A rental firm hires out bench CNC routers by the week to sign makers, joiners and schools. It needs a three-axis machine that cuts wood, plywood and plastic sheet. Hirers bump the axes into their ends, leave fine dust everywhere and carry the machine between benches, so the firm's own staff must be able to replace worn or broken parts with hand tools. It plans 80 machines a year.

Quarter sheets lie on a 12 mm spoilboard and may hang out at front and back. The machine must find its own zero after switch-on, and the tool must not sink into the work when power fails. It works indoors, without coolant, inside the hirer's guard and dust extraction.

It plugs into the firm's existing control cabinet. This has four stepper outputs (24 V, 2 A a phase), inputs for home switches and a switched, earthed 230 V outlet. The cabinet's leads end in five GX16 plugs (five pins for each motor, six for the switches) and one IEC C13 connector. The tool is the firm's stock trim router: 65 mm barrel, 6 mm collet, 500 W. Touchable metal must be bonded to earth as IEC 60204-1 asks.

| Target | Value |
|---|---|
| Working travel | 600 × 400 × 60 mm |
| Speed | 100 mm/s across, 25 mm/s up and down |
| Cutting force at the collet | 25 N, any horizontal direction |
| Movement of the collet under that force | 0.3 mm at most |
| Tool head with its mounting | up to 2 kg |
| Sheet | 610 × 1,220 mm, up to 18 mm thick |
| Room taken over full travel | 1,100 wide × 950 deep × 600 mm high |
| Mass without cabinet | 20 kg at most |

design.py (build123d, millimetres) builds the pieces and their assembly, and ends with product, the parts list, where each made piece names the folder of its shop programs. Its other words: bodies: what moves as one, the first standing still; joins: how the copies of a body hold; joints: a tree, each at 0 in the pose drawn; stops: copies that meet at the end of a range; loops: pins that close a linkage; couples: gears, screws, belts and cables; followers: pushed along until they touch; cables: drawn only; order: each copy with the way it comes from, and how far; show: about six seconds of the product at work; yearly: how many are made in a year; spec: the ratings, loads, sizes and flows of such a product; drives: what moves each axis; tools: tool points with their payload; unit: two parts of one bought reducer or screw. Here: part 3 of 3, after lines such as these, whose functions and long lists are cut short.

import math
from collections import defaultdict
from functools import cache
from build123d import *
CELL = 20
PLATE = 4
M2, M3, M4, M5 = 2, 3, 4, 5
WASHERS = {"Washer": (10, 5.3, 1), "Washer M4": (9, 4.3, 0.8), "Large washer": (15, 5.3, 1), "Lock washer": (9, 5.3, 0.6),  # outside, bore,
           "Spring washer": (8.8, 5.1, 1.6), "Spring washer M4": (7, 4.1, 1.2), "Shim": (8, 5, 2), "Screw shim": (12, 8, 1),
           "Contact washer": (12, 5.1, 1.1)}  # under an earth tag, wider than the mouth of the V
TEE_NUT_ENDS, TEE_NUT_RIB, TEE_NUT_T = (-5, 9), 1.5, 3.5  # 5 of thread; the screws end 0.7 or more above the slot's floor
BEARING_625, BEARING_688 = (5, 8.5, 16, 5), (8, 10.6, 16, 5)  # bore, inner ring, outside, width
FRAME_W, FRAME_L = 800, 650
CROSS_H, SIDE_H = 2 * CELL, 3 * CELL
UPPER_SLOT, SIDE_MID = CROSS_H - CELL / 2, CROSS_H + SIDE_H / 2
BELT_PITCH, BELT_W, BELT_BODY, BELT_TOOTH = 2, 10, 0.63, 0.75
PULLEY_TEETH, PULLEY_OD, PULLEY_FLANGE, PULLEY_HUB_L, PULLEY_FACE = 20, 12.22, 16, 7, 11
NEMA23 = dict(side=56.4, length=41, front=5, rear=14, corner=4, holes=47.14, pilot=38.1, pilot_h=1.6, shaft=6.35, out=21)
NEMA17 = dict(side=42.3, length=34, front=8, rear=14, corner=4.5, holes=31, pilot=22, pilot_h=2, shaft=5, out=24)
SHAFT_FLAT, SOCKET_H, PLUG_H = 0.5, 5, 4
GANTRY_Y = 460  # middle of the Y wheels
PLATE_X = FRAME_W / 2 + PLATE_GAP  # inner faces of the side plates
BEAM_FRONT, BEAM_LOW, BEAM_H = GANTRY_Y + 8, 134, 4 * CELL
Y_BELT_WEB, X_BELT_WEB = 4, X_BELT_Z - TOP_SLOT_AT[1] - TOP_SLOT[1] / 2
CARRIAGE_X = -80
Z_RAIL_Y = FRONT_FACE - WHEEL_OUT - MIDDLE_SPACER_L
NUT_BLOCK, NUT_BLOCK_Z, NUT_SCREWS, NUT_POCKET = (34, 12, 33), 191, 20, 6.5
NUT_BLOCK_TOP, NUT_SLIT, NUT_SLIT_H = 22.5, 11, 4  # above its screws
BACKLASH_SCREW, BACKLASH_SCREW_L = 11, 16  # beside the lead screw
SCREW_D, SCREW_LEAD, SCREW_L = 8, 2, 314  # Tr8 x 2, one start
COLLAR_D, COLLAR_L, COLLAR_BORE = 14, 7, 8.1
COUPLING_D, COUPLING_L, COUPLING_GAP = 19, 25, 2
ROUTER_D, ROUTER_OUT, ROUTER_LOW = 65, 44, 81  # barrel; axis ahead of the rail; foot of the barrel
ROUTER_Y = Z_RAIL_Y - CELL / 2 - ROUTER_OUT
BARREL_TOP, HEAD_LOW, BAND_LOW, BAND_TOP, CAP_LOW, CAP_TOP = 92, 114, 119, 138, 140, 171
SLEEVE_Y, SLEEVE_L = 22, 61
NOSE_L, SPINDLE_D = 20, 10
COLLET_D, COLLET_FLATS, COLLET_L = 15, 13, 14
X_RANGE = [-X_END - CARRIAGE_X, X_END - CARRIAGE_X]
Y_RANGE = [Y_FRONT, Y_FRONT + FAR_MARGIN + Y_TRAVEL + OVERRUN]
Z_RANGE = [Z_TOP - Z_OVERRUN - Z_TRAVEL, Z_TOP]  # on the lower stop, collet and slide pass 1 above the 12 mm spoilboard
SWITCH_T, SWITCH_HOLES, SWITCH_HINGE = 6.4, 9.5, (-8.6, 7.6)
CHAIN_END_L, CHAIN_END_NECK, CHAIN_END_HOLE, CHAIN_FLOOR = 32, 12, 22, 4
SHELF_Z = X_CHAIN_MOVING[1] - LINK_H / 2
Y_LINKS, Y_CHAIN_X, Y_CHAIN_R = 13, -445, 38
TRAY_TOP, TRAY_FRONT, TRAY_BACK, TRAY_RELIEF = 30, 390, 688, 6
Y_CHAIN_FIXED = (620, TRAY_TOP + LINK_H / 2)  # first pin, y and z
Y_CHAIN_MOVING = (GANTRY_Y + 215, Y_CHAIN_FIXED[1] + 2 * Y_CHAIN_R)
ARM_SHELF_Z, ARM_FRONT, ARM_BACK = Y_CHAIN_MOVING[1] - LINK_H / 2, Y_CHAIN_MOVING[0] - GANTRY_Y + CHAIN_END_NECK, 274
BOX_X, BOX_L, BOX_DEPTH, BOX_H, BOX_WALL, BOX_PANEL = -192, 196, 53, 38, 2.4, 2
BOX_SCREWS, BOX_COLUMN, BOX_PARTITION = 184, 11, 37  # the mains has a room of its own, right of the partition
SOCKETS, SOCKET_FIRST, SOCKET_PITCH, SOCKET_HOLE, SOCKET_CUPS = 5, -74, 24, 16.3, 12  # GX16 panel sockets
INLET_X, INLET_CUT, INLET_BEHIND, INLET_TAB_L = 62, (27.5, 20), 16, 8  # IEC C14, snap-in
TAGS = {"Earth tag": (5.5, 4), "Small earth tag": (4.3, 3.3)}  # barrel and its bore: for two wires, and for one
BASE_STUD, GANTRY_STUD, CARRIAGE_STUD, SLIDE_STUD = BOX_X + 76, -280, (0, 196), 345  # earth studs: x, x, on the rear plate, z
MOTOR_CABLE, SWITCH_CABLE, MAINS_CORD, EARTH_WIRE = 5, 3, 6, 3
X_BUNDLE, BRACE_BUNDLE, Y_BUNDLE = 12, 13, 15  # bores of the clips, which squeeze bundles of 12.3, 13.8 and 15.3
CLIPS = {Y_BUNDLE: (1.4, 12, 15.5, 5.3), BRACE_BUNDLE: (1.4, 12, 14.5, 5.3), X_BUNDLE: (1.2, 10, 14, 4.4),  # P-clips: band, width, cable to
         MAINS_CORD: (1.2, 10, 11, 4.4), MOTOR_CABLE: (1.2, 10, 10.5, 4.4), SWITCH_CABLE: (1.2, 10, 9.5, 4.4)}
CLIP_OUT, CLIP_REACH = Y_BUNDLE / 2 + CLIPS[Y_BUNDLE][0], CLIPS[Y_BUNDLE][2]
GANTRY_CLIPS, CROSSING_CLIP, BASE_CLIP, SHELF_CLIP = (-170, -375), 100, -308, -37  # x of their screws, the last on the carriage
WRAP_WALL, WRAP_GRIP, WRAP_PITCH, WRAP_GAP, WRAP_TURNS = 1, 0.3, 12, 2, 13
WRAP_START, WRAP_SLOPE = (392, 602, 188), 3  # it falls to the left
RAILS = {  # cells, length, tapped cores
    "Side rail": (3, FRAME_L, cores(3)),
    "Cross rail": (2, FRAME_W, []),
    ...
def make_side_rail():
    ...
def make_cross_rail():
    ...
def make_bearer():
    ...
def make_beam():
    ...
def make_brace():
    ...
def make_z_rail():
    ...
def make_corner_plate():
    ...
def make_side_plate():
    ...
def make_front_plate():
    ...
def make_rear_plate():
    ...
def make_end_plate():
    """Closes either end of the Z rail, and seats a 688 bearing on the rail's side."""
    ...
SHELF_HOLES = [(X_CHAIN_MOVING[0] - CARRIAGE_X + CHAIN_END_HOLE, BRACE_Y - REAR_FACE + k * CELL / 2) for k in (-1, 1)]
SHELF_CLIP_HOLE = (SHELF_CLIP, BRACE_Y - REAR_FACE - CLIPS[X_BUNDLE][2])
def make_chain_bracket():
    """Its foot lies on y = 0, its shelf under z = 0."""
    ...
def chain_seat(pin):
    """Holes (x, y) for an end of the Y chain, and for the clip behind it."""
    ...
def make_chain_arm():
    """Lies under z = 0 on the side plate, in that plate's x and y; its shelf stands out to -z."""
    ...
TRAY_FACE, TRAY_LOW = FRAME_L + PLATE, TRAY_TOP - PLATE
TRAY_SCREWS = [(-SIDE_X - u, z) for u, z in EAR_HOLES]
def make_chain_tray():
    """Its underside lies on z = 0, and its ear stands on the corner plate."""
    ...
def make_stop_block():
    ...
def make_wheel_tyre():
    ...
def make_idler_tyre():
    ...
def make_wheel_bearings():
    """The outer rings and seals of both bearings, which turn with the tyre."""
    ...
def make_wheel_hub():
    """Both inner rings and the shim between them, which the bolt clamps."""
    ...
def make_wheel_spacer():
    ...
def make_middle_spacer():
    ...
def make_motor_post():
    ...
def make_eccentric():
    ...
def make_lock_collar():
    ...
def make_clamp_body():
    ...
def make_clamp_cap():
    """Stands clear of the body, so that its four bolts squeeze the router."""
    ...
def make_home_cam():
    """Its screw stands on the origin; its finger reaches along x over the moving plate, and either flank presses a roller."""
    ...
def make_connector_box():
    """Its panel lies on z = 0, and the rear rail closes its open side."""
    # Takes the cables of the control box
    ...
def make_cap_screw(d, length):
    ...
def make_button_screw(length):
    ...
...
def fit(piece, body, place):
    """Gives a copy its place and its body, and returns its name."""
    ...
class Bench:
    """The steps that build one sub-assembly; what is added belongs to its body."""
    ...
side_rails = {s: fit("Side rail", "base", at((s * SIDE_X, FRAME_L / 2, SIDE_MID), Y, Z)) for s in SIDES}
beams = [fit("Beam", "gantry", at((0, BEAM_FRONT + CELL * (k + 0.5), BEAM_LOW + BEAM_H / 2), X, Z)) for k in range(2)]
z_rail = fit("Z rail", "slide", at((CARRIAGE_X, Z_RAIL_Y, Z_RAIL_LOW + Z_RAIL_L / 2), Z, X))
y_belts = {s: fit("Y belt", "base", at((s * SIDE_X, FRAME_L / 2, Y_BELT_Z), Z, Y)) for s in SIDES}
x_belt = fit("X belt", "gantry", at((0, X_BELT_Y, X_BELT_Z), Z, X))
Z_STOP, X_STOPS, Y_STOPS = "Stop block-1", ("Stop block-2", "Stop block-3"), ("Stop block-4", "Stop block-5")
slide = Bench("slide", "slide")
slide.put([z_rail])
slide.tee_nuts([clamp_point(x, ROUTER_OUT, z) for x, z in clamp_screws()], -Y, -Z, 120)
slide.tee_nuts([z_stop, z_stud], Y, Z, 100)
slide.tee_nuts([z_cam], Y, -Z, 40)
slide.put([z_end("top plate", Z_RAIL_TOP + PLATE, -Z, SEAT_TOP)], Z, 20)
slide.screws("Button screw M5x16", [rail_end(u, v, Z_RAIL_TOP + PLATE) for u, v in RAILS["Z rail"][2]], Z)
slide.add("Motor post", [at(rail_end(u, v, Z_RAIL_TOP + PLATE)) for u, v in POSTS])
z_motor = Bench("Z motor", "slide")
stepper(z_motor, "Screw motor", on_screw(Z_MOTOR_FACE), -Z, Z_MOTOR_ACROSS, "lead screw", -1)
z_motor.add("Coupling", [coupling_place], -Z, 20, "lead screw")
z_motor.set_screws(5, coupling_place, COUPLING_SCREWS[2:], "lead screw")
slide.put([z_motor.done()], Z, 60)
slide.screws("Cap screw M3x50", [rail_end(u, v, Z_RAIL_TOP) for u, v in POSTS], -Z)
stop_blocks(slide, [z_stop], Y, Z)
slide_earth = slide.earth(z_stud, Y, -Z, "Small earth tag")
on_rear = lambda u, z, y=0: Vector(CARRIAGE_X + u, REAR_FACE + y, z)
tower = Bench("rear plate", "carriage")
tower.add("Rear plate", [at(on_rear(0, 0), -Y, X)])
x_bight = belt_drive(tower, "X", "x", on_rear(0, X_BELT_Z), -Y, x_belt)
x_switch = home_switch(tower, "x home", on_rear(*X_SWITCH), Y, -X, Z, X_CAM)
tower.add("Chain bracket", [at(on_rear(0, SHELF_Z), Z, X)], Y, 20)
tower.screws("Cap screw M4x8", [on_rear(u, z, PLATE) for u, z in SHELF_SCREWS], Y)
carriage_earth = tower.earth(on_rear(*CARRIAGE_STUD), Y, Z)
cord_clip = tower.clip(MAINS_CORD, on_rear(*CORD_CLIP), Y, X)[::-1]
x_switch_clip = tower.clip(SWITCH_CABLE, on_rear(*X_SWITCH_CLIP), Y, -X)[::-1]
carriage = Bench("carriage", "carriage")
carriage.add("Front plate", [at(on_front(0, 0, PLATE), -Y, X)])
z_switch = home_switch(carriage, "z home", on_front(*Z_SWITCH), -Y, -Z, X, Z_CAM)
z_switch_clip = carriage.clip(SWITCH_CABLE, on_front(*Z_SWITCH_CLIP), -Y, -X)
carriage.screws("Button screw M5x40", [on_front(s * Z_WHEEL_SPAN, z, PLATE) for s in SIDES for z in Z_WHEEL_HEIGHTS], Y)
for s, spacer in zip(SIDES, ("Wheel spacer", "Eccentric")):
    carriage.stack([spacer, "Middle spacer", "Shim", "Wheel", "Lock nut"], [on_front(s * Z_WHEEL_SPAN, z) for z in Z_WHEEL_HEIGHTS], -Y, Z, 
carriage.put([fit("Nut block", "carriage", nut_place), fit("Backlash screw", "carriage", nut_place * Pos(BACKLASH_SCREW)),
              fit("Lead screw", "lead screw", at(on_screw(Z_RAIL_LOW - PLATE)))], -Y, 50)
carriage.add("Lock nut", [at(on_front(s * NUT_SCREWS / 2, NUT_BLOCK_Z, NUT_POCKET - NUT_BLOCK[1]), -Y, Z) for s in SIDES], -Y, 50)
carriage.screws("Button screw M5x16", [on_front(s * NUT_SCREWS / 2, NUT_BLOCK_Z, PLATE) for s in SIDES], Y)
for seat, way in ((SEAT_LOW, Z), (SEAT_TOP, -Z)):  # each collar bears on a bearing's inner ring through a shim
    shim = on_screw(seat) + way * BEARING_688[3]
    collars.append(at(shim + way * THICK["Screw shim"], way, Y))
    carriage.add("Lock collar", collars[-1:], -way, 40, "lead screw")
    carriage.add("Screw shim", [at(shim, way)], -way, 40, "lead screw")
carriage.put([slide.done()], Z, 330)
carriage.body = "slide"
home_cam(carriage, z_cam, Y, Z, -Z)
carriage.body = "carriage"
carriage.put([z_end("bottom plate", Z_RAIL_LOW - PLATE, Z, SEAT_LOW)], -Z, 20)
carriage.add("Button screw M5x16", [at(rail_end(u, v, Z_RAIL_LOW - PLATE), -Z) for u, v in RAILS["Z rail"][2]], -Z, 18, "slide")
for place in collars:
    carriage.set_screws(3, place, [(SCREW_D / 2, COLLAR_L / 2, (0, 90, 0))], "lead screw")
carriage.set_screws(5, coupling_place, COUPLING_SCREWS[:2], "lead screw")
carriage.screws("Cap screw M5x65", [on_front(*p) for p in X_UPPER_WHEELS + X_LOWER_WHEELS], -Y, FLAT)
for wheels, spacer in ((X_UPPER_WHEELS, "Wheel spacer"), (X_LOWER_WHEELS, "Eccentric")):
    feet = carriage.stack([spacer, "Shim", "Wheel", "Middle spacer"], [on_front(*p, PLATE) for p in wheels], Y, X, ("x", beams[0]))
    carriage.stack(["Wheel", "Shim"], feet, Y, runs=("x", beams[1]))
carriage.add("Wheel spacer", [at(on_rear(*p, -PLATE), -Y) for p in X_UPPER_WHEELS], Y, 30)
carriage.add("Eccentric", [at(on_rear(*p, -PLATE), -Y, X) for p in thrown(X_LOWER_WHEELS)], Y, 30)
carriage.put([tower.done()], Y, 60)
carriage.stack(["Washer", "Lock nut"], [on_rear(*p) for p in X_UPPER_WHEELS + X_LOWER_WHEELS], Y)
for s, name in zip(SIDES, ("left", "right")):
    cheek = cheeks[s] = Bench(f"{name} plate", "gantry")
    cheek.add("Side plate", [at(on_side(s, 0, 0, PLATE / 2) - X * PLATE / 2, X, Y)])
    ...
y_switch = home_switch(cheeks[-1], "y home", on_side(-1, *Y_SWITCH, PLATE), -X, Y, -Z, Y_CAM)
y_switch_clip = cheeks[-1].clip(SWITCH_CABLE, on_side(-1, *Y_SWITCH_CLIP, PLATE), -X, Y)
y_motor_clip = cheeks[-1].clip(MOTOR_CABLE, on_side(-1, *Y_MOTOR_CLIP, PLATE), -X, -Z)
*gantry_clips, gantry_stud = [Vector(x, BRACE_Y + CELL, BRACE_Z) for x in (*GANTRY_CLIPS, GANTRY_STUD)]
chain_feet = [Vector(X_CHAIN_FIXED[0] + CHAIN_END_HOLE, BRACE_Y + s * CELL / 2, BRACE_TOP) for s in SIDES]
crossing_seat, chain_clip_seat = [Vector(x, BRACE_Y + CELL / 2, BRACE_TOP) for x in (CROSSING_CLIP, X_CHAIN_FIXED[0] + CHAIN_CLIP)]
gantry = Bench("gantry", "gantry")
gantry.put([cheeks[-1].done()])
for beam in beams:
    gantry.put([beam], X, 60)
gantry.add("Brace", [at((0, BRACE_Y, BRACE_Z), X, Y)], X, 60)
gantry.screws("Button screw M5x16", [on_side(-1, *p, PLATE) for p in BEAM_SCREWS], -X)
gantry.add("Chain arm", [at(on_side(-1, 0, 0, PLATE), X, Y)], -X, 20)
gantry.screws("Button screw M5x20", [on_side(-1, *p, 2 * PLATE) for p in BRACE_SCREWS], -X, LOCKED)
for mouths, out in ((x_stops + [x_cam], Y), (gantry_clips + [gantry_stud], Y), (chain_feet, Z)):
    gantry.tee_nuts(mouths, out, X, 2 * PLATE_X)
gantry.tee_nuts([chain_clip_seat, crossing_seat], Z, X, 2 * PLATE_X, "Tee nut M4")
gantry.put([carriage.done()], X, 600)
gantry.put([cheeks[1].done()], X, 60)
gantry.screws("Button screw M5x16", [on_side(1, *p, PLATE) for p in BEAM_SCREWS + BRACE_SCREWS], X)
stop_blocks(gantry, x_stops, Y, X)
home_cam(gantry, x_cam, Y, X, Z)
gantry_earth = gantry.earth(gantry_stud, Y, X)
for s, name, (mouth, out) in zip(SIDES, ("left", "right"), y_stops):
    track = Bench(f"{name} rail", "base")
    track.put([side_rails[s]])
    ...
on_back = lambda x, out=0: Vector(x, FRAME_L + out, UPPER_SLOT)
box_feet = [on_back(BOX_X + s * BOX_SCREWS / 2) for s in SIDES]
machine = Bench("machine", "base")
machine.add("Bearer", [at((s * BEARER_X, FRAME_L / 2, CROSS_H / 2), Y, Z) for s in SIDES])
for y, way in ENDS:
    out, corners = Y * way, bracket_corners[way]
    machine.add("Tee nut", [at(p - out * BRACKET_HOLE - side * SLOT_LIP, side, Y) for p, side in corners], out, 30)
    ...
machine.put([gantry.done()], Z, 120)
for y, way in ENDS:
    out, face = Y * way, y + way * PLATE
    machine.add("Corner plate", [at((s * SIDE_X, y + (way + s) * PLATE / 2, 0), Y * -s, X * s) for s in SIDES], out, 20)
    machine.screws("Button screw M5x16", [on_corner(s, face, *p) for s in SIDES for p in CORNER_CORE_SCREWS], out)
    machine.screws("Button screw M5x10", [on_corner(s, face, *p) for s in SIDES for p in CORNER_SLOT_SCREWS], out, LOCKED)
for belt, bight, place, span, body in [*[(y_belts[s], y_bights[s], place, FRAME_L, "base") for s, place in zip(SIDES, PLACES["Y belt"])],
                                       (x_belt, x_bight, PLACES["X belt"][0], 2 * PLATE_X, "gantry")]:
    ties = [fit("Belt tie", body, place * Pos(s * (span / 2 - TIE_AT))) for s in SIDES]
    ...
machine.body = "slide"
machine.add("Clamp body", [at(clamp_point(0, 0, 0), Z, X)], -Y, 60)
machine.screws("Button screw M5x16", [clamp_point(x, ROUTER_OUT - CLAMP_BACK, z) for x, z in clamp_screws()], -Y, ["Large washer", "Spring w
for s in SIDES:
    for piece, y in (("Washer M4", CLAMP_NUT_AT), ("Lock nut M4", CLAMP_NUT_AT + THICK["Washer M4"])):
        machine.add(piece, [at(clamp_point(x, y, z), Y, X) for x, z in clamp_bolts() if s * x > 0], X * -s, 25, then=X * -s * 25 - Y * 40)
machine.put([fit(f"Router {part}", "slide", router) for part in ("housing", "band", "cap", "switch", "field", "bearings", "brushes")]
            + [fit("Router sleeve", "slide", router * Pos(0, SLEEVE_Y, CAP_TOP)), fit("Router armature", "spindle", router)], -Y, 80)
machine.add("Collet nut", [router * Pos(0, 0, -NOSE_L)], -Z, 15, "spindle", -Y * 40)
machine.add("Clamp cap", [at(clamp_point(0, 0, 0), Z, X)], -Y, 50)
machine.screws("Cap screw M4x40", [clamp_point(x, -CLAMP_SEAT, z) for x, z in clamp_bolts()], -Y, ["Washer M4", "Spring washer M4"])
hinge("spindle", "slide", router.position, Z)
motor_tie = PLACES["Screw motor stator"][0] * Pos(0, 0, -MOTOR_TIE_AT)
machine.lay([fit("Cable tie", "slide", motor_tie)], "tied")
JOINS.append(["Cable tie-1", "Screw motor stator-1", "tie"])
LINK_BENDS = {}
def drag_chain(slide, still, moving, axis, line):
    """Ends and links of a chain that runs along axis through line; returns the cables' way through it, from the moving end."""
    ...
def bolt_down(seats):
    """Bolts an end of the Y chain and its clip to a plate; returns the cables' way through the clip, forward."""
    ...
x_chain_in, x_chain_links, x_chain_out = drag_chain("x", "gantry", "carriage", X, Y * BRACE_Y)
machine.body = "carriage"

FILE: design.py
on_shelf = lambda u, v, z=0: on_rear(u, SHELF_Z + z, v)
machine.screws("Button screw M5x16", [on_shelf(*p, CHAIN_FLOOR) for p in SHELF_HOLES], Z, FLAT)
machine.add("Lock nut", [at(on_shelf(*p, -PLATE), -Z) for p in SHELF_HOLES], -Z, 15)
shelf_clip = machine.clip(X_BUNDLE, on_shelf(*SHELF_CLIP_HOLE), Z, Y, "Cap screw M4x16")[::-1]
machine.add("Lock nut M4", [at(on_shelf(*SHELF_CLIP_HOLE, -PLATE), -Z)], -Z, 15)
machine.body = "gantry"
machine.screws("Button screw M5x10", [p + Z * CHAIN_FLOOR for p in chain_feet], Z, LOCKED)
chain_clip = machine.clip(X_BUNDLE, chain_clip_seat, Z, -Y)[::-1]
brace_clips = [machine.clip(BRACE_BUNDLE, p, Y, Z, "Button screw M5x10", ON_PLASTIC) for p in gantry_clips]
crossing_clip = machine.clip(MOTOR_CABLE, crossing_seat, Z, -Y)
wrap = at(WRAP_START, (-X).rotate(Axis.Y, -WRAP_SLOPE), Y)
machine.lay([fit("Spiral wrap", "gantry", wrap)], "wound")  # it grips the cable by its own spring
machine.body = "base"
machine.add("Chain tray", [at((0, 0, TRAY_LOW), Z, X)], -X, 80)
machine.screws("Cap screw M4x16", [Vector(x, TRAY_FACE + PLATE, z) for x, z in TRAY_SCREWS], Y, ["Washer M4"])
machine.add("Lock nut M4", [at((x, FRAME_L, z), -Y, Z) for x, z in TRAY_SCREWS], -Y, 12)
y_chain_in, y_chain_links, y_chain_out = drag_chain("y", "base", "gantry", Y, X * Y_CHAIN_X)
tray_clip = bolt_down([Vector(x, y, TRAY_TOP) for x, y in chain_seat(Y_CHAIN_FIXED)])[::-1]
machine.body = "gantry"
arm_clip = bolt_down([Vector(x, y, ARM_SHELF_Z) for x, y in chain_seat(Y_CHAIN_MOVING)])

# ---------------------------------------------------------------- connector box
machine.body = "base"
panel = Vector(BOX_X, FRAME_L + BOX_DEPTH, CROSS_H / 2)
sockets = [at(panel + X * (SOCKET_FIRST + k * SOCKET_PITCH) - Y * BOX_PANEL, Y, X) for k in range(SOCKETS)]
inlet = at(panel + X * INLET_X, Y, -X)
box = Bench("connector box", "base")
box.add("Connector box", [at(panel, -Y, X)])
box.add("Five-pin socket", sockets[:-1], -Y, 60)
box.add("Six-pin socket", sockets[-1:], -Y, 60)  # for the switches: no motor's plug fits it
box.add("Socket nut", sockets, Y, 15)
box.add("Mains inlet", [inlet], Y, 30)
JOINS.append(["Mains inlet-1", "Connector box-1", "snap"])
base_earth = machine.earth(on_back(BASE_STUD), Y, -X)
machine.put([box.done()], Y, 30)
machine.screws("Cap screw M5x60", [p + Y * BOX_DEPTH for p in box_feet], Y, ON_PLASTIC)
base_clip = machine.clip(Y_BUNDLE, on_back(BASE_CLIP), Y, -Z, "Button screw M5x10", ON_PLASTIC)


# ================================================================ harness
def tangents(points):
    """At each point, the direction of the circle through it and its neighbours."""
    ways = [(b - a) / (b - a).length ** 2 for a, b in zip(points, points[1:])]
    return [(before + after).normalized() for before, after in zip(ways[:1] + ways, ways + ways[-1:])]


LEADS = {"mains": MAINS_CORD, "earth": EARTH_WIRE, **dict.fromkeys(("X motor", "Z motor", "right motor", "left motor"), MOTOR_CABLE),
         **dict.fromkeys(("X home", "Y home", "Z home"), SWITCH_CABLE)}


def cable(lead, *runs):
    """Each run is a body with its points."""
    bodies, points = zip(*[(body, Vector(p)) for body, run in runs for p in run])
    return {"d": LEADS[lead], "finish": "#8fb51e plastic" if lead == "earth" else "black rubber",
            "through": [[body, xyz(p), xyz(way)] for body, p, way in zip(bodies, points, tangents(points))]}


def packed(bore, outer, inner):
    """Where the cables lie in a clip: the outer ones against the band, each at its angle, and the inner ones at their places."""
    return {**{lead: tuple(X.rotate(Axis.Z, angle) * (bore - LEADS[lead]) / 2)[:2] for lead, angle in outer.items()}, **inner}


# Each clip is closed on a full bundle. In the chains the cables lie loose side by side, the mains against one cheek and the switches' at the other.
IN_X_CLIP = packed(X_BUNDLE, {"mains": 0, "earth": 68, "X motor": 124, "X home": 180, "Z motor": 236, "Z home": 292}, {})
IN_BRACE_CLIP = packed(BRACE_BUNDLE, {"mains": 0, "earth": 55, "X motor": 102, "X home": 152, "Z motor": 207, "right motor": 277}, {"Z home": (-0.6, 0.3)})
IN_Y_CLIP = packed(Y_BUNDLE, {"mains": 0, "earth": 47, "X home": 75, "X motor": 116, "Z motor": 174, "left motor": 233, "right motor": 291},
                   {"Z home": (0.4, 1.6), "Y home": (-0.2, -1.3)})
IN_X_CHAIN = {"mains": (11, 0), "earth": (5, 0), "X motor": (0.5, 0), "Z motor": (-5, 0), "Z home": (-9.5, 0), "X home": (-13, 0)}
IN_Y_CHAIN = {"mains": (11, -1), "right motor": (5, -2), "left motor": (-0.5, -2), "X motor": (-6, -2), "Z motor": (-11.5, -2),
              "earth": (7, 3), "Y home": (-3, 2.5), "Z home": (-7, 2.5), "X home": (-11, 2.5)}
# The harness is laid into the X chain under its lids, runs along the brace, and goes through the Y chain to the box
UPPER_HARNESS = [("carriage", [*shelf_clip, x_chain_in + Z], IN_X_CLIP),
                 *[(*link, IN_X_CHAIN) for link in x_chain_links],
                 ("gantry", [x_chain_out + Z, *chain_clip, (-72, 617, 164), (-66, 637, 164), (-80, 656, 163), (-105, 657, 162), (-140, 645, 161)], IN_X_CLIP),
                 ("gantry", brace_clips[0], IN_BRACE_CLIP)]
LOWER_HARNESS = [("gantry", [*brace_clips[1], (-415, 649, 163), (-439, 676, 165)], IN_BRACE_CLIP),
                 ("gantry", [(Y_CHAIN_X, 712, 166), (Y_CHAIN_X, 740, 165), (Y_CHAIN_X, 763, 140), *arm_clip, y_chain_in + Z * 2], IN_Y_CLIP),
                 *[(*link, IN_Y_CHAIN) for link in y_chain_links],
                 ("base", [y_chain_out + Z * 2.5, *tray_clip, (-436, 700, 39), (-410, 710, 35), (-378, 693, 24), (-348, 667, 16), *base_clip], IN_Y_CLIP)]


def lane(lead, *parts):
    """The runs of one cable, in those stretches of the harness's parts that hold it."""
    stretches = UPPER_HARNESS + LOWER_HARNESS
    ways = iter(tangents([Vector(p) for _, points, _ in stretches for p in points]))
    across, runs = Y, []
    for stretch in stretches:
        body, points, places = stretch
        run = []
        for p, way in zip(points, ways):
            across = (across - way * across.dot(way)).normalized()
            u, v = places.get(lead, (0, 0))
            run.append(Vector(p) + across * u + across.cross(way) * v)
        if lead in places and any(stretch in part for part in parts):
            runs.append((body, run))
    return runs


def cups(k):
    # Each core has its own cup; the cable is drawn to their middle, as one with the socket's short lead and the push-on connector between them
    return [(sockets[k] * Pos(0, 0, -SOCKET_CUPS - u)).position for u in (1, 0)]


def into_socket(runs, k):
    """Leads a cable of the bundle into the box, and on to the solder cups of socket k."""
    last, end = runs[-1][1][-1], cups(k)[0]
    return runs + [("base", [(x, last.Y, last.Z) for x in (BOX_X - BOX_L / 2, end.X - 22, end.X - 20)] + cups(k))]


def from_plug(kind, k, size, side):
    """The first two points of a motor's cable, which leaves its plug sideways."""
    middle = PLACES[f"{kind} plug"][k] * Pos(0, -size["side"] / 2 - SOCKET_H - PLUG_H / 2, socket_z(size))
    return [(middle * Pos(side * reach)).position for reach in (1, 1.3)]


def from_switch(place):
    # Its two cores have flag receptacles on the outer tabs, COM and NC; the cable is drawn as one
    return [(place * Pos(0.8, y, SWITCH_T / 2)).position for y in (-9.3, -12)]


def into_mains_room(runs, aside):
    """Leads a cable of the bundle through the box and the notch in its partition."""
    last = runs[-1][1][-1]
    notch = [(BOX_X + BOX_PARTITION + u, FRAME_L + CLIP_OUT - 2, UPPER_SLOT - CLIP_REACH + aside) for u in (-8, 2)]
    return runs + [("base", [(BOX_X - BOX_L / 2, last.Y, last.Z), *notch])]


def to_inlet(*pins):
    # Each core has an insulated receptacle on its own tab; the mains cable is drawn to the middle of its two
    x, y = (sum(v) / len(pins) for v in zip(*pins))
    return [(inlet * Pos(x, y, -INLET_BEHIND - INLET_TAB_L - u)).position for u in (2, 0)]


HARNESS = (UPPER_HARNESS, LOWER_HARNESS)
SPARE_ARCH = ("gantry", [(-206, 650, 187), (-232, 652, 217), (-276, 652, 218), (-323, 650, 190), (-350, 643, 168)])  # the right Y cable's spare length, behind the chain
sleeve_top = Vector(CARRIAGE_X, ROUTER_Y + SLEEVE_Y, ROUTER_LOW + CAP_TOP + SLEEVE_L)
under_tie = [(motor_tie * Pos(0, MOTOR_TIE_CABLE, z)).position for z in (-18, -6, 8)]
in_wrap = [(wrap * Pos(0, 0, z)).position for z in (-1, 2, WRAP_TURNS * WRAP_PITCH - 2, WRAP_TURNS * WRAP_PITCH + 1)]

CABLES = [
    cable("mains", ("slide", [sleeve_top - Z * (SLEEVE_L + 14), sleeve_top - Z * 10, sleeve_top, (-71, 408, 333), (-49, 418, 345)]),
          ("carriage", [(-33, 470, 345), (-31, 508, 331), (-29, 533, 305), (-30, 532, 270), *cord_clip, (-38, 534, 206), (-60, 568, 200), (-78, 604, 222), (-86, 616, 256)]),
          *into_mains_room(lane("mains", *HARNESS), -1.5), ("base", to_inlet(*INLET_PINS[:2]))),
    cable("X motor", ("carriage", from_plug("Belt motor", 0, NEMA23, -Z * 3) + [(-80, 576, 314), (-80, 594, 297), (-91, 606, 280)]),
          *into_socket(lane("X motor", *HARNESS), 0)),
    cable("Z motor", ("slide", from_plug("Screw motor", 0, NEMA17, Z * -3) + [(-66, 440, 456), (-78, 452, 464), (-91, 465, 457), *under_tie, (-110, 486, 385)]),
          ("carriage", [(-138, 510, 345), (-142, 536, 302), (-128, 562, 286), (-100, 570, 276), (-82, 588, 271), (-91, 607, 269)]),
          *into_socket(lane("Z motor", *HARNESS), 1)),
    cable("right motor", ("gantry", from_plug("Belt motor", 2, NEMA23, X * 8) + [(441, 584, 200), (424, 601, 191), *in_wrap, (170, 607, 169), *crossing_clip,
                                                                                (30, 626, 161), (-30, 640, 151), (-110, 638, 149)]),
          *lane("right motor", UPPER_HARNESS), SPARE_ARCH, *into_socket(lane("right motor", LOWER_HARNESS), 2)),
    cable("left motor", ("gantry", from_plug("Belt motor", 1, NEMA23, X * 8) + [(-441, 524, 196), (-432, 514, 165), (-418, 532, 133), *y_motor_clip,
                                                                               (-418, 625, 130), (-434, 660, 146), (-446, 688, 158)]),
          *into_socket(lane("left motor", LOWER_HARNESS), 3)),
    cable("X home", ("carriage", from_switch(x_switch) + [(-127, 519, 160), *x_switch_clip, (-110, 528, 208), (-98, 560, 240), (-92, 590, 262), (-98, 606, 271)]),
          *into_socket(lane("X home", *HARNESS), 4)),
    cable("Z home", ("carriage", from_switch(z_switch) + [(-143, 457, 186), *z_switch_clip, (-146, 450, 226), (-148, 454, 248), (-144, 478, 263), (-138, 520, 274),
                                                          (-120, 558, 278), (-92, 572, 270), (-76, 594, 266), (-90, 613, 267)]),
          *into_socket(lane("Z home", *HARNESS), 4)),
    cable("Y home", ("gantry", from_switch(y_switch) + [*y_switch_clip, (-414, 544, 112), (-417, 580, 117), (-420, 625, 123), (-432, 662, 140), (-443, 690, 156)]),
          *into_socket(lane("Y home", LOWER_HARNESS), 4)),
    # The earth goes from the inlet to the base, and on from stud to stud; a tag takes the wire that comes and the one that goes on.
    cable("earth", ("base", base_earth + [(BOX_X + INLET_X - 11, 660, 28), (BOX_X + INLET_X - 3, 670, 24), *to_inlet(INLET_PINS[2])])),
    cable("earth", ("gantry", gantry_earth + [(-254, 637, 146), (-248, 643, 152), (-256, 647, 160), (-290, 645, 164), (-340, 642, 164)]),
          *into_mains_room(lane("earth", LOWER_HARNESS), 3), ("base", base_earth[::-1])),
    cable("earth", ("carriage", carriage_earth + [(-80, 532, 228), (-78, 570, 240), (-78, 604, 258), (-92, 615, 275)]),
          *lane("earth", UPPER_HARNESS), ("gantry", [(-200, 644, 164), (-226, 643, 152), (-250, 636, 146), *gantry_earth[::-1]])),
    cable("earth", ("slide", slide_earth + [(-106, 458, 312)]),
          ("carriage", [(-134, 478, 292), (-146, 512, 288), (-136, 548, 284), (-108, 568, 274), (-92, 562, 250), (-83, 532, 230), *carriage_earth[::-1]])),
]

SAFE_Z, CUT_Z, OVAL, OVAL_Y, OVAL_STEPS, RAPID_STEPS = 45, -5, (180, 130), -160, 250, 20


def show():
    oval = [(OVAL[0] * math.sin(a) - CARRIAGE_X, OVAL_Y + OVAL[1] * math.cos(a)) for a in (math.tau * k / OVAL_STEPS for k in range(OVAL_STEPS + 1))]
    rapid = [(oval[0][0] * k / RAPID_STEPS, oval[0][1] * k / RAPID_STEPS) for k in range(1, RAPID_STEPS + 1)]
    keys = [(0.6, 0, 0, SAFE_Z), *[(0.5 / RAPID_STEPS, *p, SAFE_Z) for p in rapid], (0.6, *oval[0], CUT_Z),
            *[(5 / OVAL_STEPS, *p, CUT_Z) for p in oval[1:]], (0.6, *oval[0], SAFE_Z)]
    clock = 0
    for seconds, x, y, z in keys:
        clock += seconds
        chain = {name: bend - drawn for slide, move in (("x", x), ("y", y)) for (name, drawn), bend in zip(LINK_BENDS[slide].items(), chain_bends(slide, move))}
        values = {"x": x, "y": y, "z": z, "spindle": 1500 * clock, **chain}
        yield {"move": {joint: round(v, 4) for joint, v in values.items()}, "seconds": seconds, "steady": True}


if __name__ == "__main__":
    copies = lambda piece, shape: [place * shape for place in PLACES[piece]]
    assembly = Compound(children=[
        *copies("Side rail", make_side_rail()),  # Side rail
        *copies("Cross rail", make_cross_rail()),  # Cross rail
        *copies("Bearer", make_bearer()),  # Bearer
        *copies("Beam", make_beam()),  # Beam
        *copies("Brace", make_brace()),  # Brace
        *copies("Z rail", make_z_rail()),  # Z rail
        *copies("Corner plate", make_corner_plate()),  # Corner plate
        *copies("Side plate", make_side_plate()),  # Side plate
        *copies("Front plate", make_front_plate()),  # Front plate
        *copies("Rear plate", make_rear_plate()),  # Rear plate
        *copies("End plate", make_end_plate()),  # End plate
        *copies("Chain bracket", make_chain_bracket()),  # Chain bracket
        *copies("Chain arm", make_chain_arm()),  # Chain arm
        *copies("Chain tray", make_chain_tray()),  # Chain tray
        *copies("Stop block", make_stop_block()),  # Stop block
        *copies("Home cam", make_home_cam()),  # Home cam
        *copies("Wheel tyre", make_wheel_tyre()),  # Wheel tyre
        *copies("Wheel bearings", make_wheel_bearings()),  # Wheel bearings
        *copies("Wheel hub", make_wheel_hub()),  # Wheel hub
        *copies("Idler tyre", make_idler_tyre()),  # Idler tyre
        *copies("Idler bearings", make_wheel_bearings()),  # Idler bearings
        *copies("Idler hub", make_wheel_hub()),  # Idler hub
        *copies("Wheel spacer", make_wheel_spacer()),  # Wheel spacer
        *copies("Middle spacer", make_middle_spacer()),  # Middle spacer
        *copies("Eccentric", make_eccentric()),  # Eccentric
        *copies("Motor post", make_motor_post()),  # Motor post
        *copies("Lock collar", make_lock_collar()),  # Lock collar
        *copies("Clamp body", make_clamp_body()),  # Clamp body
        *copies("Clamp cap", make_clamp_cap()),  # Clamp cap
        *copies("Connector box", make_connector_box()),  # Connector box
        *copies("Angle bracket", make_angle_bracket()),  # Angle bracket
        *copies("Tee nut", make_tee_nut(M5)),  # Tee nut
        *copies("Tee nut M4", make_tee_nut(M4)),  # Tee nut M4
        *copies("Lock nut", make_lock_nut(M5)),  # Lock nut
        *copies("Lock nut M4", make_lock_nut(M4)),  # Lock nut M4
        *copies("Shim", make_washer(*WASHERS["Shim"])),  # Shim
        *copies("Screw shim", make_washer(*WASHERS["Screw shim"])),  # Screw shim
        *copies("Washer", make_washer(*WASHERS["Washer"])),  # Washer
        *copies("Washer M4", make_washer(*WASHERS["Washer M4"])),  # Washer M4
        *copies("Large washer", make_washer(*WASHERS["Large washer"])),  # Large washer
        *copies("Lock washer", make_washer(*WASHERS["Lock washer"])),  # Lock washer
        *copies("Contact washer", make_washer(*WASHERS["Contact washer"])),  # Contact washer
        *copies("Spring washer", make_washer(*WASHERS["Spring washer"])),  # Spring washer
        *copies("Spring washer M4", make_washer(*WASHERS["Spring washer M4"])),  # Spring washer M4
        *copies("Set screw M3x3", make_set_screw(3)),  # Set screw M3x3
        *copies("Set screw M3x5", make_set_screw(5)),  # Set screw M3x5

        *copies("Cap screw M2x10", make_cap_screw(M2, 10)),  # Cap screw M2x10
        *copies("Cap screw M3x50", make_cap_screw(M3, 50)),  # Cap screw M3x50
        *copies("Cap screw M4x8", make_cap_screw(M4, 8)),  # Cap screw M4x8
        *copies("Cap screw M4x16", make_cap_screw(M4, 16)),  # Cap screw M4x16
        *copies("Cap screw M4x40", make_cap_screw(M4, 40)),  # Cap screw M4x40
        *copies("Cap screw M5x16", make_cap_screw(M5, 16)),  # Cap screw M5x16
        *copies("Cap screw M5x60", make_cap_screw(M5, 60)),  # Cap screw M5x60
        *copies("Cap screw M5x65", make_cap_screw(M5, 65)),  # Cap screw M5x65
        *copies("Button screw M5x8", make_button_screw(8)),  # Button screw M5x8
        *copies("Button screw M5x10", make_button_screw(10)),  # Button screw M5x10
        *copies("Button screw M5x16", make_button_screw(16)),  # Button screw M5x16
        *copies("Button screw M5x20", make_button_screw(20)),  # Button screw M5x20
        *copies("Button screw M5x25", make_button_screw(25)),  # Button screw M5x25
        *copies("Button screw M5x30", make_button_screw(30)),  # Button screw M5x30
        *copies("Button screw M5x40", make_button_screw(40)),  # Button screw M5x40
        *copies("Screw bearing inner ring", make_inner_ring(BEARING_688)),  # Screw bearing inner ring
        *copies("Screw bearing outer ring", make_outer_ring(BEARING_688)),  # Screw bearing outer ring
        *copies("Belt motor flange", make_motor_flange(NEMA23)),  # Belt motor flange
        *copies("Belt motor cap", make_motor_cap(NEMA23)),  # Belt motor cap
        *copies("Belt motor stator", make_motor_stator(NEMA23)),  # Belt motor stator
        *copies("Belt motor shaft", make_motor_shaft(NEMA23)),  # Belt motor shaft
        *copies("Belt motor plug", make_motor_plug(NEMA23)),  # Belt motor plug
        *copies("Screw motor flange", make_motor_flange(NEMA17)),  # Screw motor flange
        *copies("Screw motor cap", make_motor_cap(NEMA17)),  # Screw motor cap
        *copies("Screw motor stator", make_motor_stator(NEMA17)),  # Screw motor stator
        *copies("Screw motor shaft", make_motor_shaft(NEMA17)),  # Screw motor shaft
        *copies("Screw motor plug", make_motor_plug(NEMA17)),  # Screw motor plug
        *copies("Pulley", make_pulley()),  # Pulley
        *copies("Y belt", make_belt(FRAME_L, Y_BELT_WEB)),  # Y belt
        *copies("X belt", make_belt(2 * PLATE_X, X_BELT_WEB)),  # X belt
        *copies("Belt bight", make_belt_bight()),  # Belt bight
        *copies("Belt tie", make_belt_tie()),  # Belt tie
        *copies("Lead screw", make_lead_screw()),  # Lead screw
        *copies("Nut block", make_nut_block()),  # Nut block
        *copies("Backlash screw", make_backlash_screw()),  # Backlash screw
        *copies("Coupling", make_coupling()),  # Coupling
        *copies("Router housing", make_router_housing()),  # Router housing
        *copies("Router band", make_router_band()),  # Router band
        *copies("Router cap", make_router_cap()),  # Router cap
        *copies("Router switch", make_router_switch()),  # Router switch
        *copies("Router sleeve", make_router_sleeve()),  # Router sleeve
        *copies("Router field", make_router_field()),  # Router field
        *copies("Router armature", make_router_armature()),  # Router armature
        *copies("Router bearings", make_router_bearings()),  # Router bearings
        *copies("Router brushes", make_router_brushes()),  # Router brushes
        *copies("Collet nut", make_collet_nut()),  # Collet nut
        *copies("Chain link", make_chain_link()),  # Chain link
        *copies("Chain fixed end", make_chain_fixed_end()),  # Chain fixed end
        *copies("Chain moving end", make_chain_moving_end()),  # Chain moving end
        *copies("Mains inlet", make_mains_inlet()),  # Mains inlet
        *copies("Spiral wrap", make_spiral_wrap()),  # Spiral wrap
        *copies("P-clip 15", make_p_clip(Y_BUNDLE)),  # P-clip 15
        *copies("P-clip 13", make_p_clip(BRACE_BUNDLE)),  # P-clip 13
        *copies("P-clip 12", make_p_clip(X_BUNDLE)),  # P-clip 12
        *copies("P-clip 6", make_p_clip(MAINS_CORD)),  # P-clip 6
        *copies("P-clip 5", make_p_clip(MOTOR_CABLE)),  # P-clip 5
        *copies("P-clip 3", make_p_clip(SWITCH_CABLE)),  # P-clip 3
        *copies("Cable tie", make_cable_tie()),  # Cable tie
        *copies("Earth tag", make_earth_tag(*TAGS["Earth tag"])),  # Earth tag
        *copies("Small earth tag", make_earth_tag(*TAGS["Small earth tag"])),  # Small earth tag
        *copies("Switch case", make_switch_case()),  # Switch case
        *copies("Switch terminals", make_switch_terminals()),  # Switch terminals
        *copies("Switch lever", make_switch_lever()),  # Switch lever
        *copies("Five-pin socket", make_socket(5)),  # Five-pin socket
        *copies("Six-pin socket", make_socket(6)),  # Six-pin socket
        *copies("Socket nut", make_socket_nut()),  # Socket nut
    ])


# ================================================================ the product
def made(names, material, finish):
    return {name: {"folder": name.lower().replace(" ", "_"), "material": material, "finish": finish} for name in names}


def bought(name, material, finish, grams=None, **words):
    return {"bought": name, "material": material, "finish": finish, **({"grams": grams} if grams else {}), **words}


def thread(male, d, pitch, start, end):
    return {"male": male, "d": d, "pitch": pitch, "from": xyz(start), "to": xyz(end)}


def hub_threads(seats, d):
    """The M3 holes for the set screws of a hub, d across."""
    return [thread(False, M3, 0.5, *[(Location((0, 0, z), turn) * Pos(0, 0, r)).position for r in (tip, d / 2)]) for tip, z, turn in seats]


BELT_MOTOR = "stepper motor with plug, NEMA 23, 41 long, 2 A, 0.55 N m"
SCREW_MOTOR = "stepper motor with plug, NEMA 17, 34 long, 2 A, 0.25 N m"
PULLEY = "timing pulley GT2, 20 teeth, 10 mm belt, bore 6.35"
BELT = "timing belt GT2, 10 mm wide, open length"
LEAD_SCREW = "lead screw Tr8x2, 314 long, with anti-backlash nut block"
COUPLING = "slit shaft coupling 19 x 25, bores 5 and 8"
ROUTER = "trim router, universal motor 230 V 500 W, double insulated, 65 mm barrel"
SWITCH = "subminiature microswitch with lever, roller, 20 x 10, 5 A, push-on tabs 2.8 x 0.5"
WHEELS = {"Wheel": "solid V-wheel 24 x 10.2 on two 625-2RS bearings, assembled", "Idler": "smooth flanged idler 17.5 x 12.7 on two 625-2RS bearings, assembled"}
TEAL = "#17aeb4 plastic"

PIECES = {
    **made(RAILS, "aluminium 6063-T6", "aluminium"),
    **made(["Corner plate", "Side plate", "Front plate", "Rear plate", "End plate", "Chain bracket", "Chain arm", "Chain tray"], "mild steel S235", "black paint"),
    **made(["Stop block"], "aluminium 6061-T6", "aluminium"),
    **made(["Motor post"], "brass C360", "brass"),
    **made(["Clamp body", "Clamp cap", "Home cam"], "ABS", "black plastic"),
    **made(["Connector box"], "ABS V0", "black plastic"),
    **{f"{kind} {part}": bought(name, material, finish) for kind, name in WHEELS.items()
       for part, material, finish in (("tyre", "acetal (POM)", "black plastic"), ("bearings", "steel", "steel"), ("hub", "steel", "steel"))},
    **{name: bought(f"aluminium round spacer M5 x {THICK[name]}, plain, outside 10", "aluminium 6061", "aluminium") for name in ("Wheel spacer", "Middle spacer")},
    "Eccentric": bought("eccentric spacer for V-wheels, M5 x 6.35, 10 across flats", "stainless steel 303", "stainless steel"),
    "Lock collar": bought("shaft collar 8 x 14 x 7, tapped M3", "stainless steel 303", "stainless steel", threads=hub_threads([(COLLAR_BORE / 2, COLLAR_L / 2, (0, 90, 0))], COLLAR_D)),
    **{name: {"bought": "ISO4762 " + name.split()[-1], "finish": "stainless steel"} for name in PLACES if name.startswith("Cap screw")},
    **{name: {"bought": "ISO7380 " + name.split()[-1], "finish": "stainless steel"} for name in PLACES if name.startswith("Button screw")},
    **{f"Screw bearing {ring} ring": {"bought": "BEARING 688"} for ring in ("inner", "outer")},
    **{name: {"bought": "ISO4026 " + name.split()[-1]} for name in PLACES if name.startswith("Set screw")},
    "Lock nut": {"bought": "ISO7040 M5"},
    "Lock nut M4": {"bought": "ISO10511 M4"},
    "Washer": {"bought": "ISO7089 M5"},
    "Washer M4": {"bought": "ISO7089 M4"},
    "Lock washer": bought("ribbed lock washer M5, 5.3 x 9 x 0.6", "spring steel", "zinc steel"),
    "Contact washer": bought("toothed contact washer for earthing M5, NF E 25-511 M, 5.1 x 12 x 1.1", "spring steel", "zinc steel"),
    "Large washer": bought("large or penny washer ISO7093 M5, 15 x 1, zinc steel", "mild steel", "zinc steel"),
    "Spring washer": bought("spring lock washer M5, DIN 7980, square section, 5.1 x 8.8 x 1.6", "spring steel", "zinc steel"),
    "Spring washer M4": bought("spring lock washer M4, DIN 7980, square section, 4.1 x 7 x 1.2", "spring steel", "zinc steel"),
    "Shim": bought("precision shim 5 x 8 x 2, steel", "steel", "steel"),
    "Screw shim": bought("precision shim 8 x 12 x 1, steel", "steel", "steel"),
    **{name: bought(f"T-nut with sprung ball for profile 20, slot 6, M{d}, 14 x 10 x 5", "mild steel", "zinc steel",
                    threads=[thread(False, d, pitch, (0, 0, TEE_NUT_RIB), (0, 0, -TEE_NUT_T))]) for name, d, pitch in (("Tee nut", M5, 0.8), ("Tee nut M4", M4, 0.7))},
    "Angle bracket": bought("cast angle bracket for profile 20", "aluminium A380", "aluminium"),
    "Belt motor flange": bought(BELT_MOTOR, "die-cast aluminium", "black paint", 40),
    "Belt motor cap": bought(BELT_MOTOR, "die-cast aluminium", "#6d7276 paint", 66),
    "Belt motor stator": bought(BELT_MOTOR, "laminated steel", "black paint", 338),
    "Belt motor shaft": bought(BELT_MOTOR, "stainless steel 303", "ground steel", 6),
    "Belt motor plug": bought(BELT_MOTOR, "PA6", "white plastic", 1),
    "Screw motor cap": bought(SCREW_MOTOR, "die-cast aluminium", "black paint", 43),
    "Screw motor flange": bought(SCREW_MOTOR, "die-cast aluminium", "black paint", 25, threads=[
        thread(False, M3, 0.5, (u, v, 0), (u, v, -4.5)) for u in (-NEMA17["holes"] / 2, NEMA17["holes"] / 2) for v in (-NEMA17["holes"] / 2, NEMA17["holes"] / 2)]),
    "Screw motor stator": bought(SCREW_MOTOR, "laminated steel", "black paint", 147),
    "Screw motor shaft": bought(SCREW_MOTOR, "stainless steel 303", "ground steel", 4),
    "Screw motor plug": bought(SCREW_MOTOR, "PA6", "white plastic", 1),
    "Pulley": bought(PULLEY, "aluminium 6061", "aluminium", threads=hub_threads(PULLEY_SCREWS, PULLEY_FLANGE)),
    **{name: bought(BELT, "rubber", "black rubber", flexible=True) for name in ("X belt", "Y belt", "Belt bight")},
    "Belt tie": bought("cable tie 3.6 x 140, nylon, 180 N", "PA6", "black plastic", 0.7, flexible=True),
    "Cable tie": bought("cable tie 3.6 x 200, nylon, 180 N", "PA6", "black plastic", 1, flexible=True),
    "Lead screw": bought(LEAD_SCREW, "stainless steel 304", "stainless steel", 97),
    "Nut block": bought(LEAD_SCREW, "acetal (POM)", "black plastic", threads=[thread(False, M5, 0.8, (BACKLASH_SCREW, 0, NUT_BLOCK_TOP), (BACKLASH_SCREW, 0, NUT_SLIT + NUT_SLIT_H))]),
    "Backlash screw": bought(LEAD_SCREW, "steel", "blackened steel", threads=[thread(True, M5, 0.8, (0, 0, NUT_BLOCK_TOP), (0, 0, NUT_SLIT))]),
    "Coupling": bought(COUPLING, "aluminium 6061", "aluminium", threads=hub_threads(COUPLING_SCREWS, COUPLING_D)),
    "Router housing": bought(ROUTER, "PA6-GF30", TEAL),
    "Router cap": bought(ROUTER, "PA6-GF30", TEAL),
    "Router band": bought(ROUTER, "PA6-GF30", "black plastic"),
    "Router switch": bought(ROUTER, "PA6", "black plastic"),
    "Router sleeve": bought(ROUTER, "rubber", "black rubber"),
    "Router field": bought(ROUTER, "laminated steel", "steel"),
    "Router armature": bought(ROUTER, "steel", "dark steel", threads=[thread(True, SPINDLE_D, 1, (0, 0, 4 - NOSE_L), (0, 0, -2))]),
    "Router bearings": bought(ROUTER, "steel", "steel"),
    "Router brushes": bought(ROUTER, "bakelite", "black plastic"),
    "Collet nut": bought("collet nut M10 x 1 with 6 mm collet", "steel", "blackened steel", threads=[thread(False, SPINDLE_D, 1, (0, 0, 4), (0, 0, COLLET_L))]),
    "Chain link": bought("closed drag chain 15 x 30, link with snap-open lid", "PA6-GF30", "black plastic"),
    "Chain fixed end": bought("drag chain 15 x 30, end with eyes", "PA6-GF30", "black plastic"),
    "Chain moving end": bought("drag chain 15 x 30, end with pins", "PA6-GF30", "black plastic"),
    **{f"P-clip {d}": bought(f"nylon P-clip {d} mm, band {width} wide, M{int(hole)}", "PA6", "black plastic") for d, (_, width, _, hole) in CLIPS.items()},
    "Mains inlet": bought("IEC appliance inlet C14, 10 A, snap-in, 2 mm panel", "PA6", "black plastic", 11),
    "Spiral wrap": bought("spiral cable wrap 6 mm, cut from the roll", "LDPE", "black plastic", flexible=True),
    "Earth tag": bought("crimp ring terminal M5, 1.5-2.5 mm2", "copper", "tin"),
    "Small earth tag": bought("crimp ring terminal M5, 0.5-1.5 mm2", "copper", "tin"),
    "Switch case": bought(SWITCH, "pbt", "black plastic", 1.3),
    "Switch terminals": bought(SWITCH, "brass", "silver-plated", 0.28),
    "Switch lever": bought(SWITCH, "stainless steel 301", "stainless steel", 0.25),
    **{name: bought(f"round panel socket GX16, {pins} pins, 5 A, with soldered lead and push-on connector", "zinc alloy, nickel plated", "nickel", 12, threads=[thread(True, 16, 1, (0, 0, 0), (0, 0, 11.5))])
       for name, pins in (("Five-pin socket", 5), ("Six-pin socket", 6))},
    "Socket nut": bought("panel nut M16 x 1", "brass, nickel plated", "nickel", 1.4, threads=[thread(False, 16, 1, (0, 0, BOX_PANEL), (0, 0, BOX_PANEL + 2))]),
}

HOLDING, SCREW_HOLDING = 0.55, 0.25  # N m, belt motors and screw motor; half of it is left when running
BELT_PULL = 1000 * HOLDING / (PULLEY_TEETH * BELT_PITCH / math.tau)
SCREW_PUSH = 1000 * SCREW_HOLDING * math.tau / SCREW_LEAD * 0.3  # the screw's efficiency
NUT_DRAG = 14  # N of push that the nut's 15 N mm take

product = {
    "name": "CNC router, 600 x 400 moving gantry",
    "yearly": 80,
    "pieces": PIECES,
    "bodies": dict(BODIES),
    "joins": JOINS,
    "joints": [
        {"name": "y", "type": "slide", "on": "base", "moves": "gantry", "at": [0, GANTRY_Y, SIDE_MID], "axis": xyz(Y), "range": xyz(Y_RANGE)},
        {"name": "x", "type": "slide", "on": "gantry", "moves": "carriage", "at": [CARRIAGE_X, BEAM_FRONT + CELL, BEAM_LOW + BEAM_H / 2], "axis": xyz(X), "range": X_RANGE},
        {"name": "z", "type": "slide", "on": "carriage", "moves": "slide", "at": [CARRIAGE_X, Z_RAIL_Y, NUT_BLOCK_Z], "axis": xyz(Z), "range": Z_RANGE},
        *HINGES],
    "stops": [
        {"joint": "x", "at": X_RANGE[0], "between": ["Rear plate-1", X_STOPS[0]]},
        {"joint": "x", "at": X_RANGE[1], "between": ["Rear plate-1", X_STOPS[1]]},
        {"joint": "y", "at": round(Y_RANGE[0], 4), "between": ["Wheel tyre-20", "Cross rail-1"]},
        {"joint": "y", "at": round(Y_RANGE[0], 4), "between": ["Wheel tyre-25", "Cross rail-1"]},
        {"joint": "y", "at": round(Y_RANGE[1], 4), "between": ["Side plate-1", Y_STOPS[0]]},
        {"joint": "y", "at": round(Y_RANGE[1], 4), "between": ["Wheel tyre-24", Y_STOPS[1]]},
        {"joint": "z", "at": Z_RANGE[0], "between": [Z_STOP, "Front plate-1"]},
        {"joint": "z", "at": Z_RANGE[1], "between": ["End plate-2", "Front plate-1"]}],
    "loops": LOOPS,
    "couples": COUPLES + [{"follows": "lead screw", "drive": "z", "ratio": 360 / SCREW_LEAD, "between": ["Lead screw-1", "Nut block-1"], "unit": True}],
    "followers": FOLLOWERS,
    "drives": [
        {"joint": "y", "by": ["Belt motor stator-3", "Belt motor shaft-3"], "rated": round(BELT_PULL), "peak": round(2 * BELT_PULL), "speed": 100},
        {"joint": "x", "by": ["Belt motor stator-1", "Belt motor shaft-1"], "rated": round(BELT_PULL / 2), "peak": round(BELT_PULL), "speed": 100},
        {"joint": "z", "by": ["Screw motor stator-1", "Screw motor shaft-1"], "rated": round(SCREW_PUSH / 2 - NUT_DRAG), "peak": round(SCREW_PUSH), "speed": 25},
        {"joint": "spindle", "by": ["Router field-1", "Router armature-1"], "rated": 0.15, "peak": 0.3, "speed": 6 * 32000}],
    "tools": [{"on": "Collet nut-1", "at": [CARRIAGE_X, ROUTER_Y, ROUTER_LOW - NOSE_L], "payload_kg": 2}],
    # The control box is a cabinet of its own. Its rails: 230 V from the wall through a 6 A fuse; 24 V 10 A from a switching supply; 5 V from USB.
    # Its latching stop button opens the 24 V of the drivers and the router's relay, and tells the G-code board.
    # Sockets 1 to 4: X, Z, right Y and left Y stepper, each from its own 4 A chopper driver (24 V, set to 2 A) by a 4 x 0.34 mm2 cable; pin 5 is its shield.
    # Socket 5: the X, Y and Z home switches (normally closed, 5 V inputs, 2 x 0.14 mm2 each), their common return and their shields.
    # Inlet: an earthed cord from the control box's outlet, which is fed through the relay and a 2.5 A thermal breaker. It supplies the router
    # (230 V, 2.2 A, double insulated) by 2 x 0.75 mm2 in place of its own cord, and earths base, gantry, carriage and slide by 1 mm2.
    # All of these are TPE chain cables, insulated for 300 V or more and made for bends of 5 diameters; the links stop at a radius of 30.
    # There are no brakes and no encoders.
    "cables": CABLES,
    "order": GROUPS + machine.steps,
    "show": list(show()),
    "spec": {
        "grams": 16500,
        "volts": 230, "watts": 500,  # the router; the steppers draw their 24 V from the control box
        "mates": [["Rear plate-1", "holes 47.14"], ["Side plate-1", "holes 47.14"]],
        "loads": [{"on": "Collet nut-1", "newtons": 25, "way": [1, 0, 0]}]},  # cutting force
}
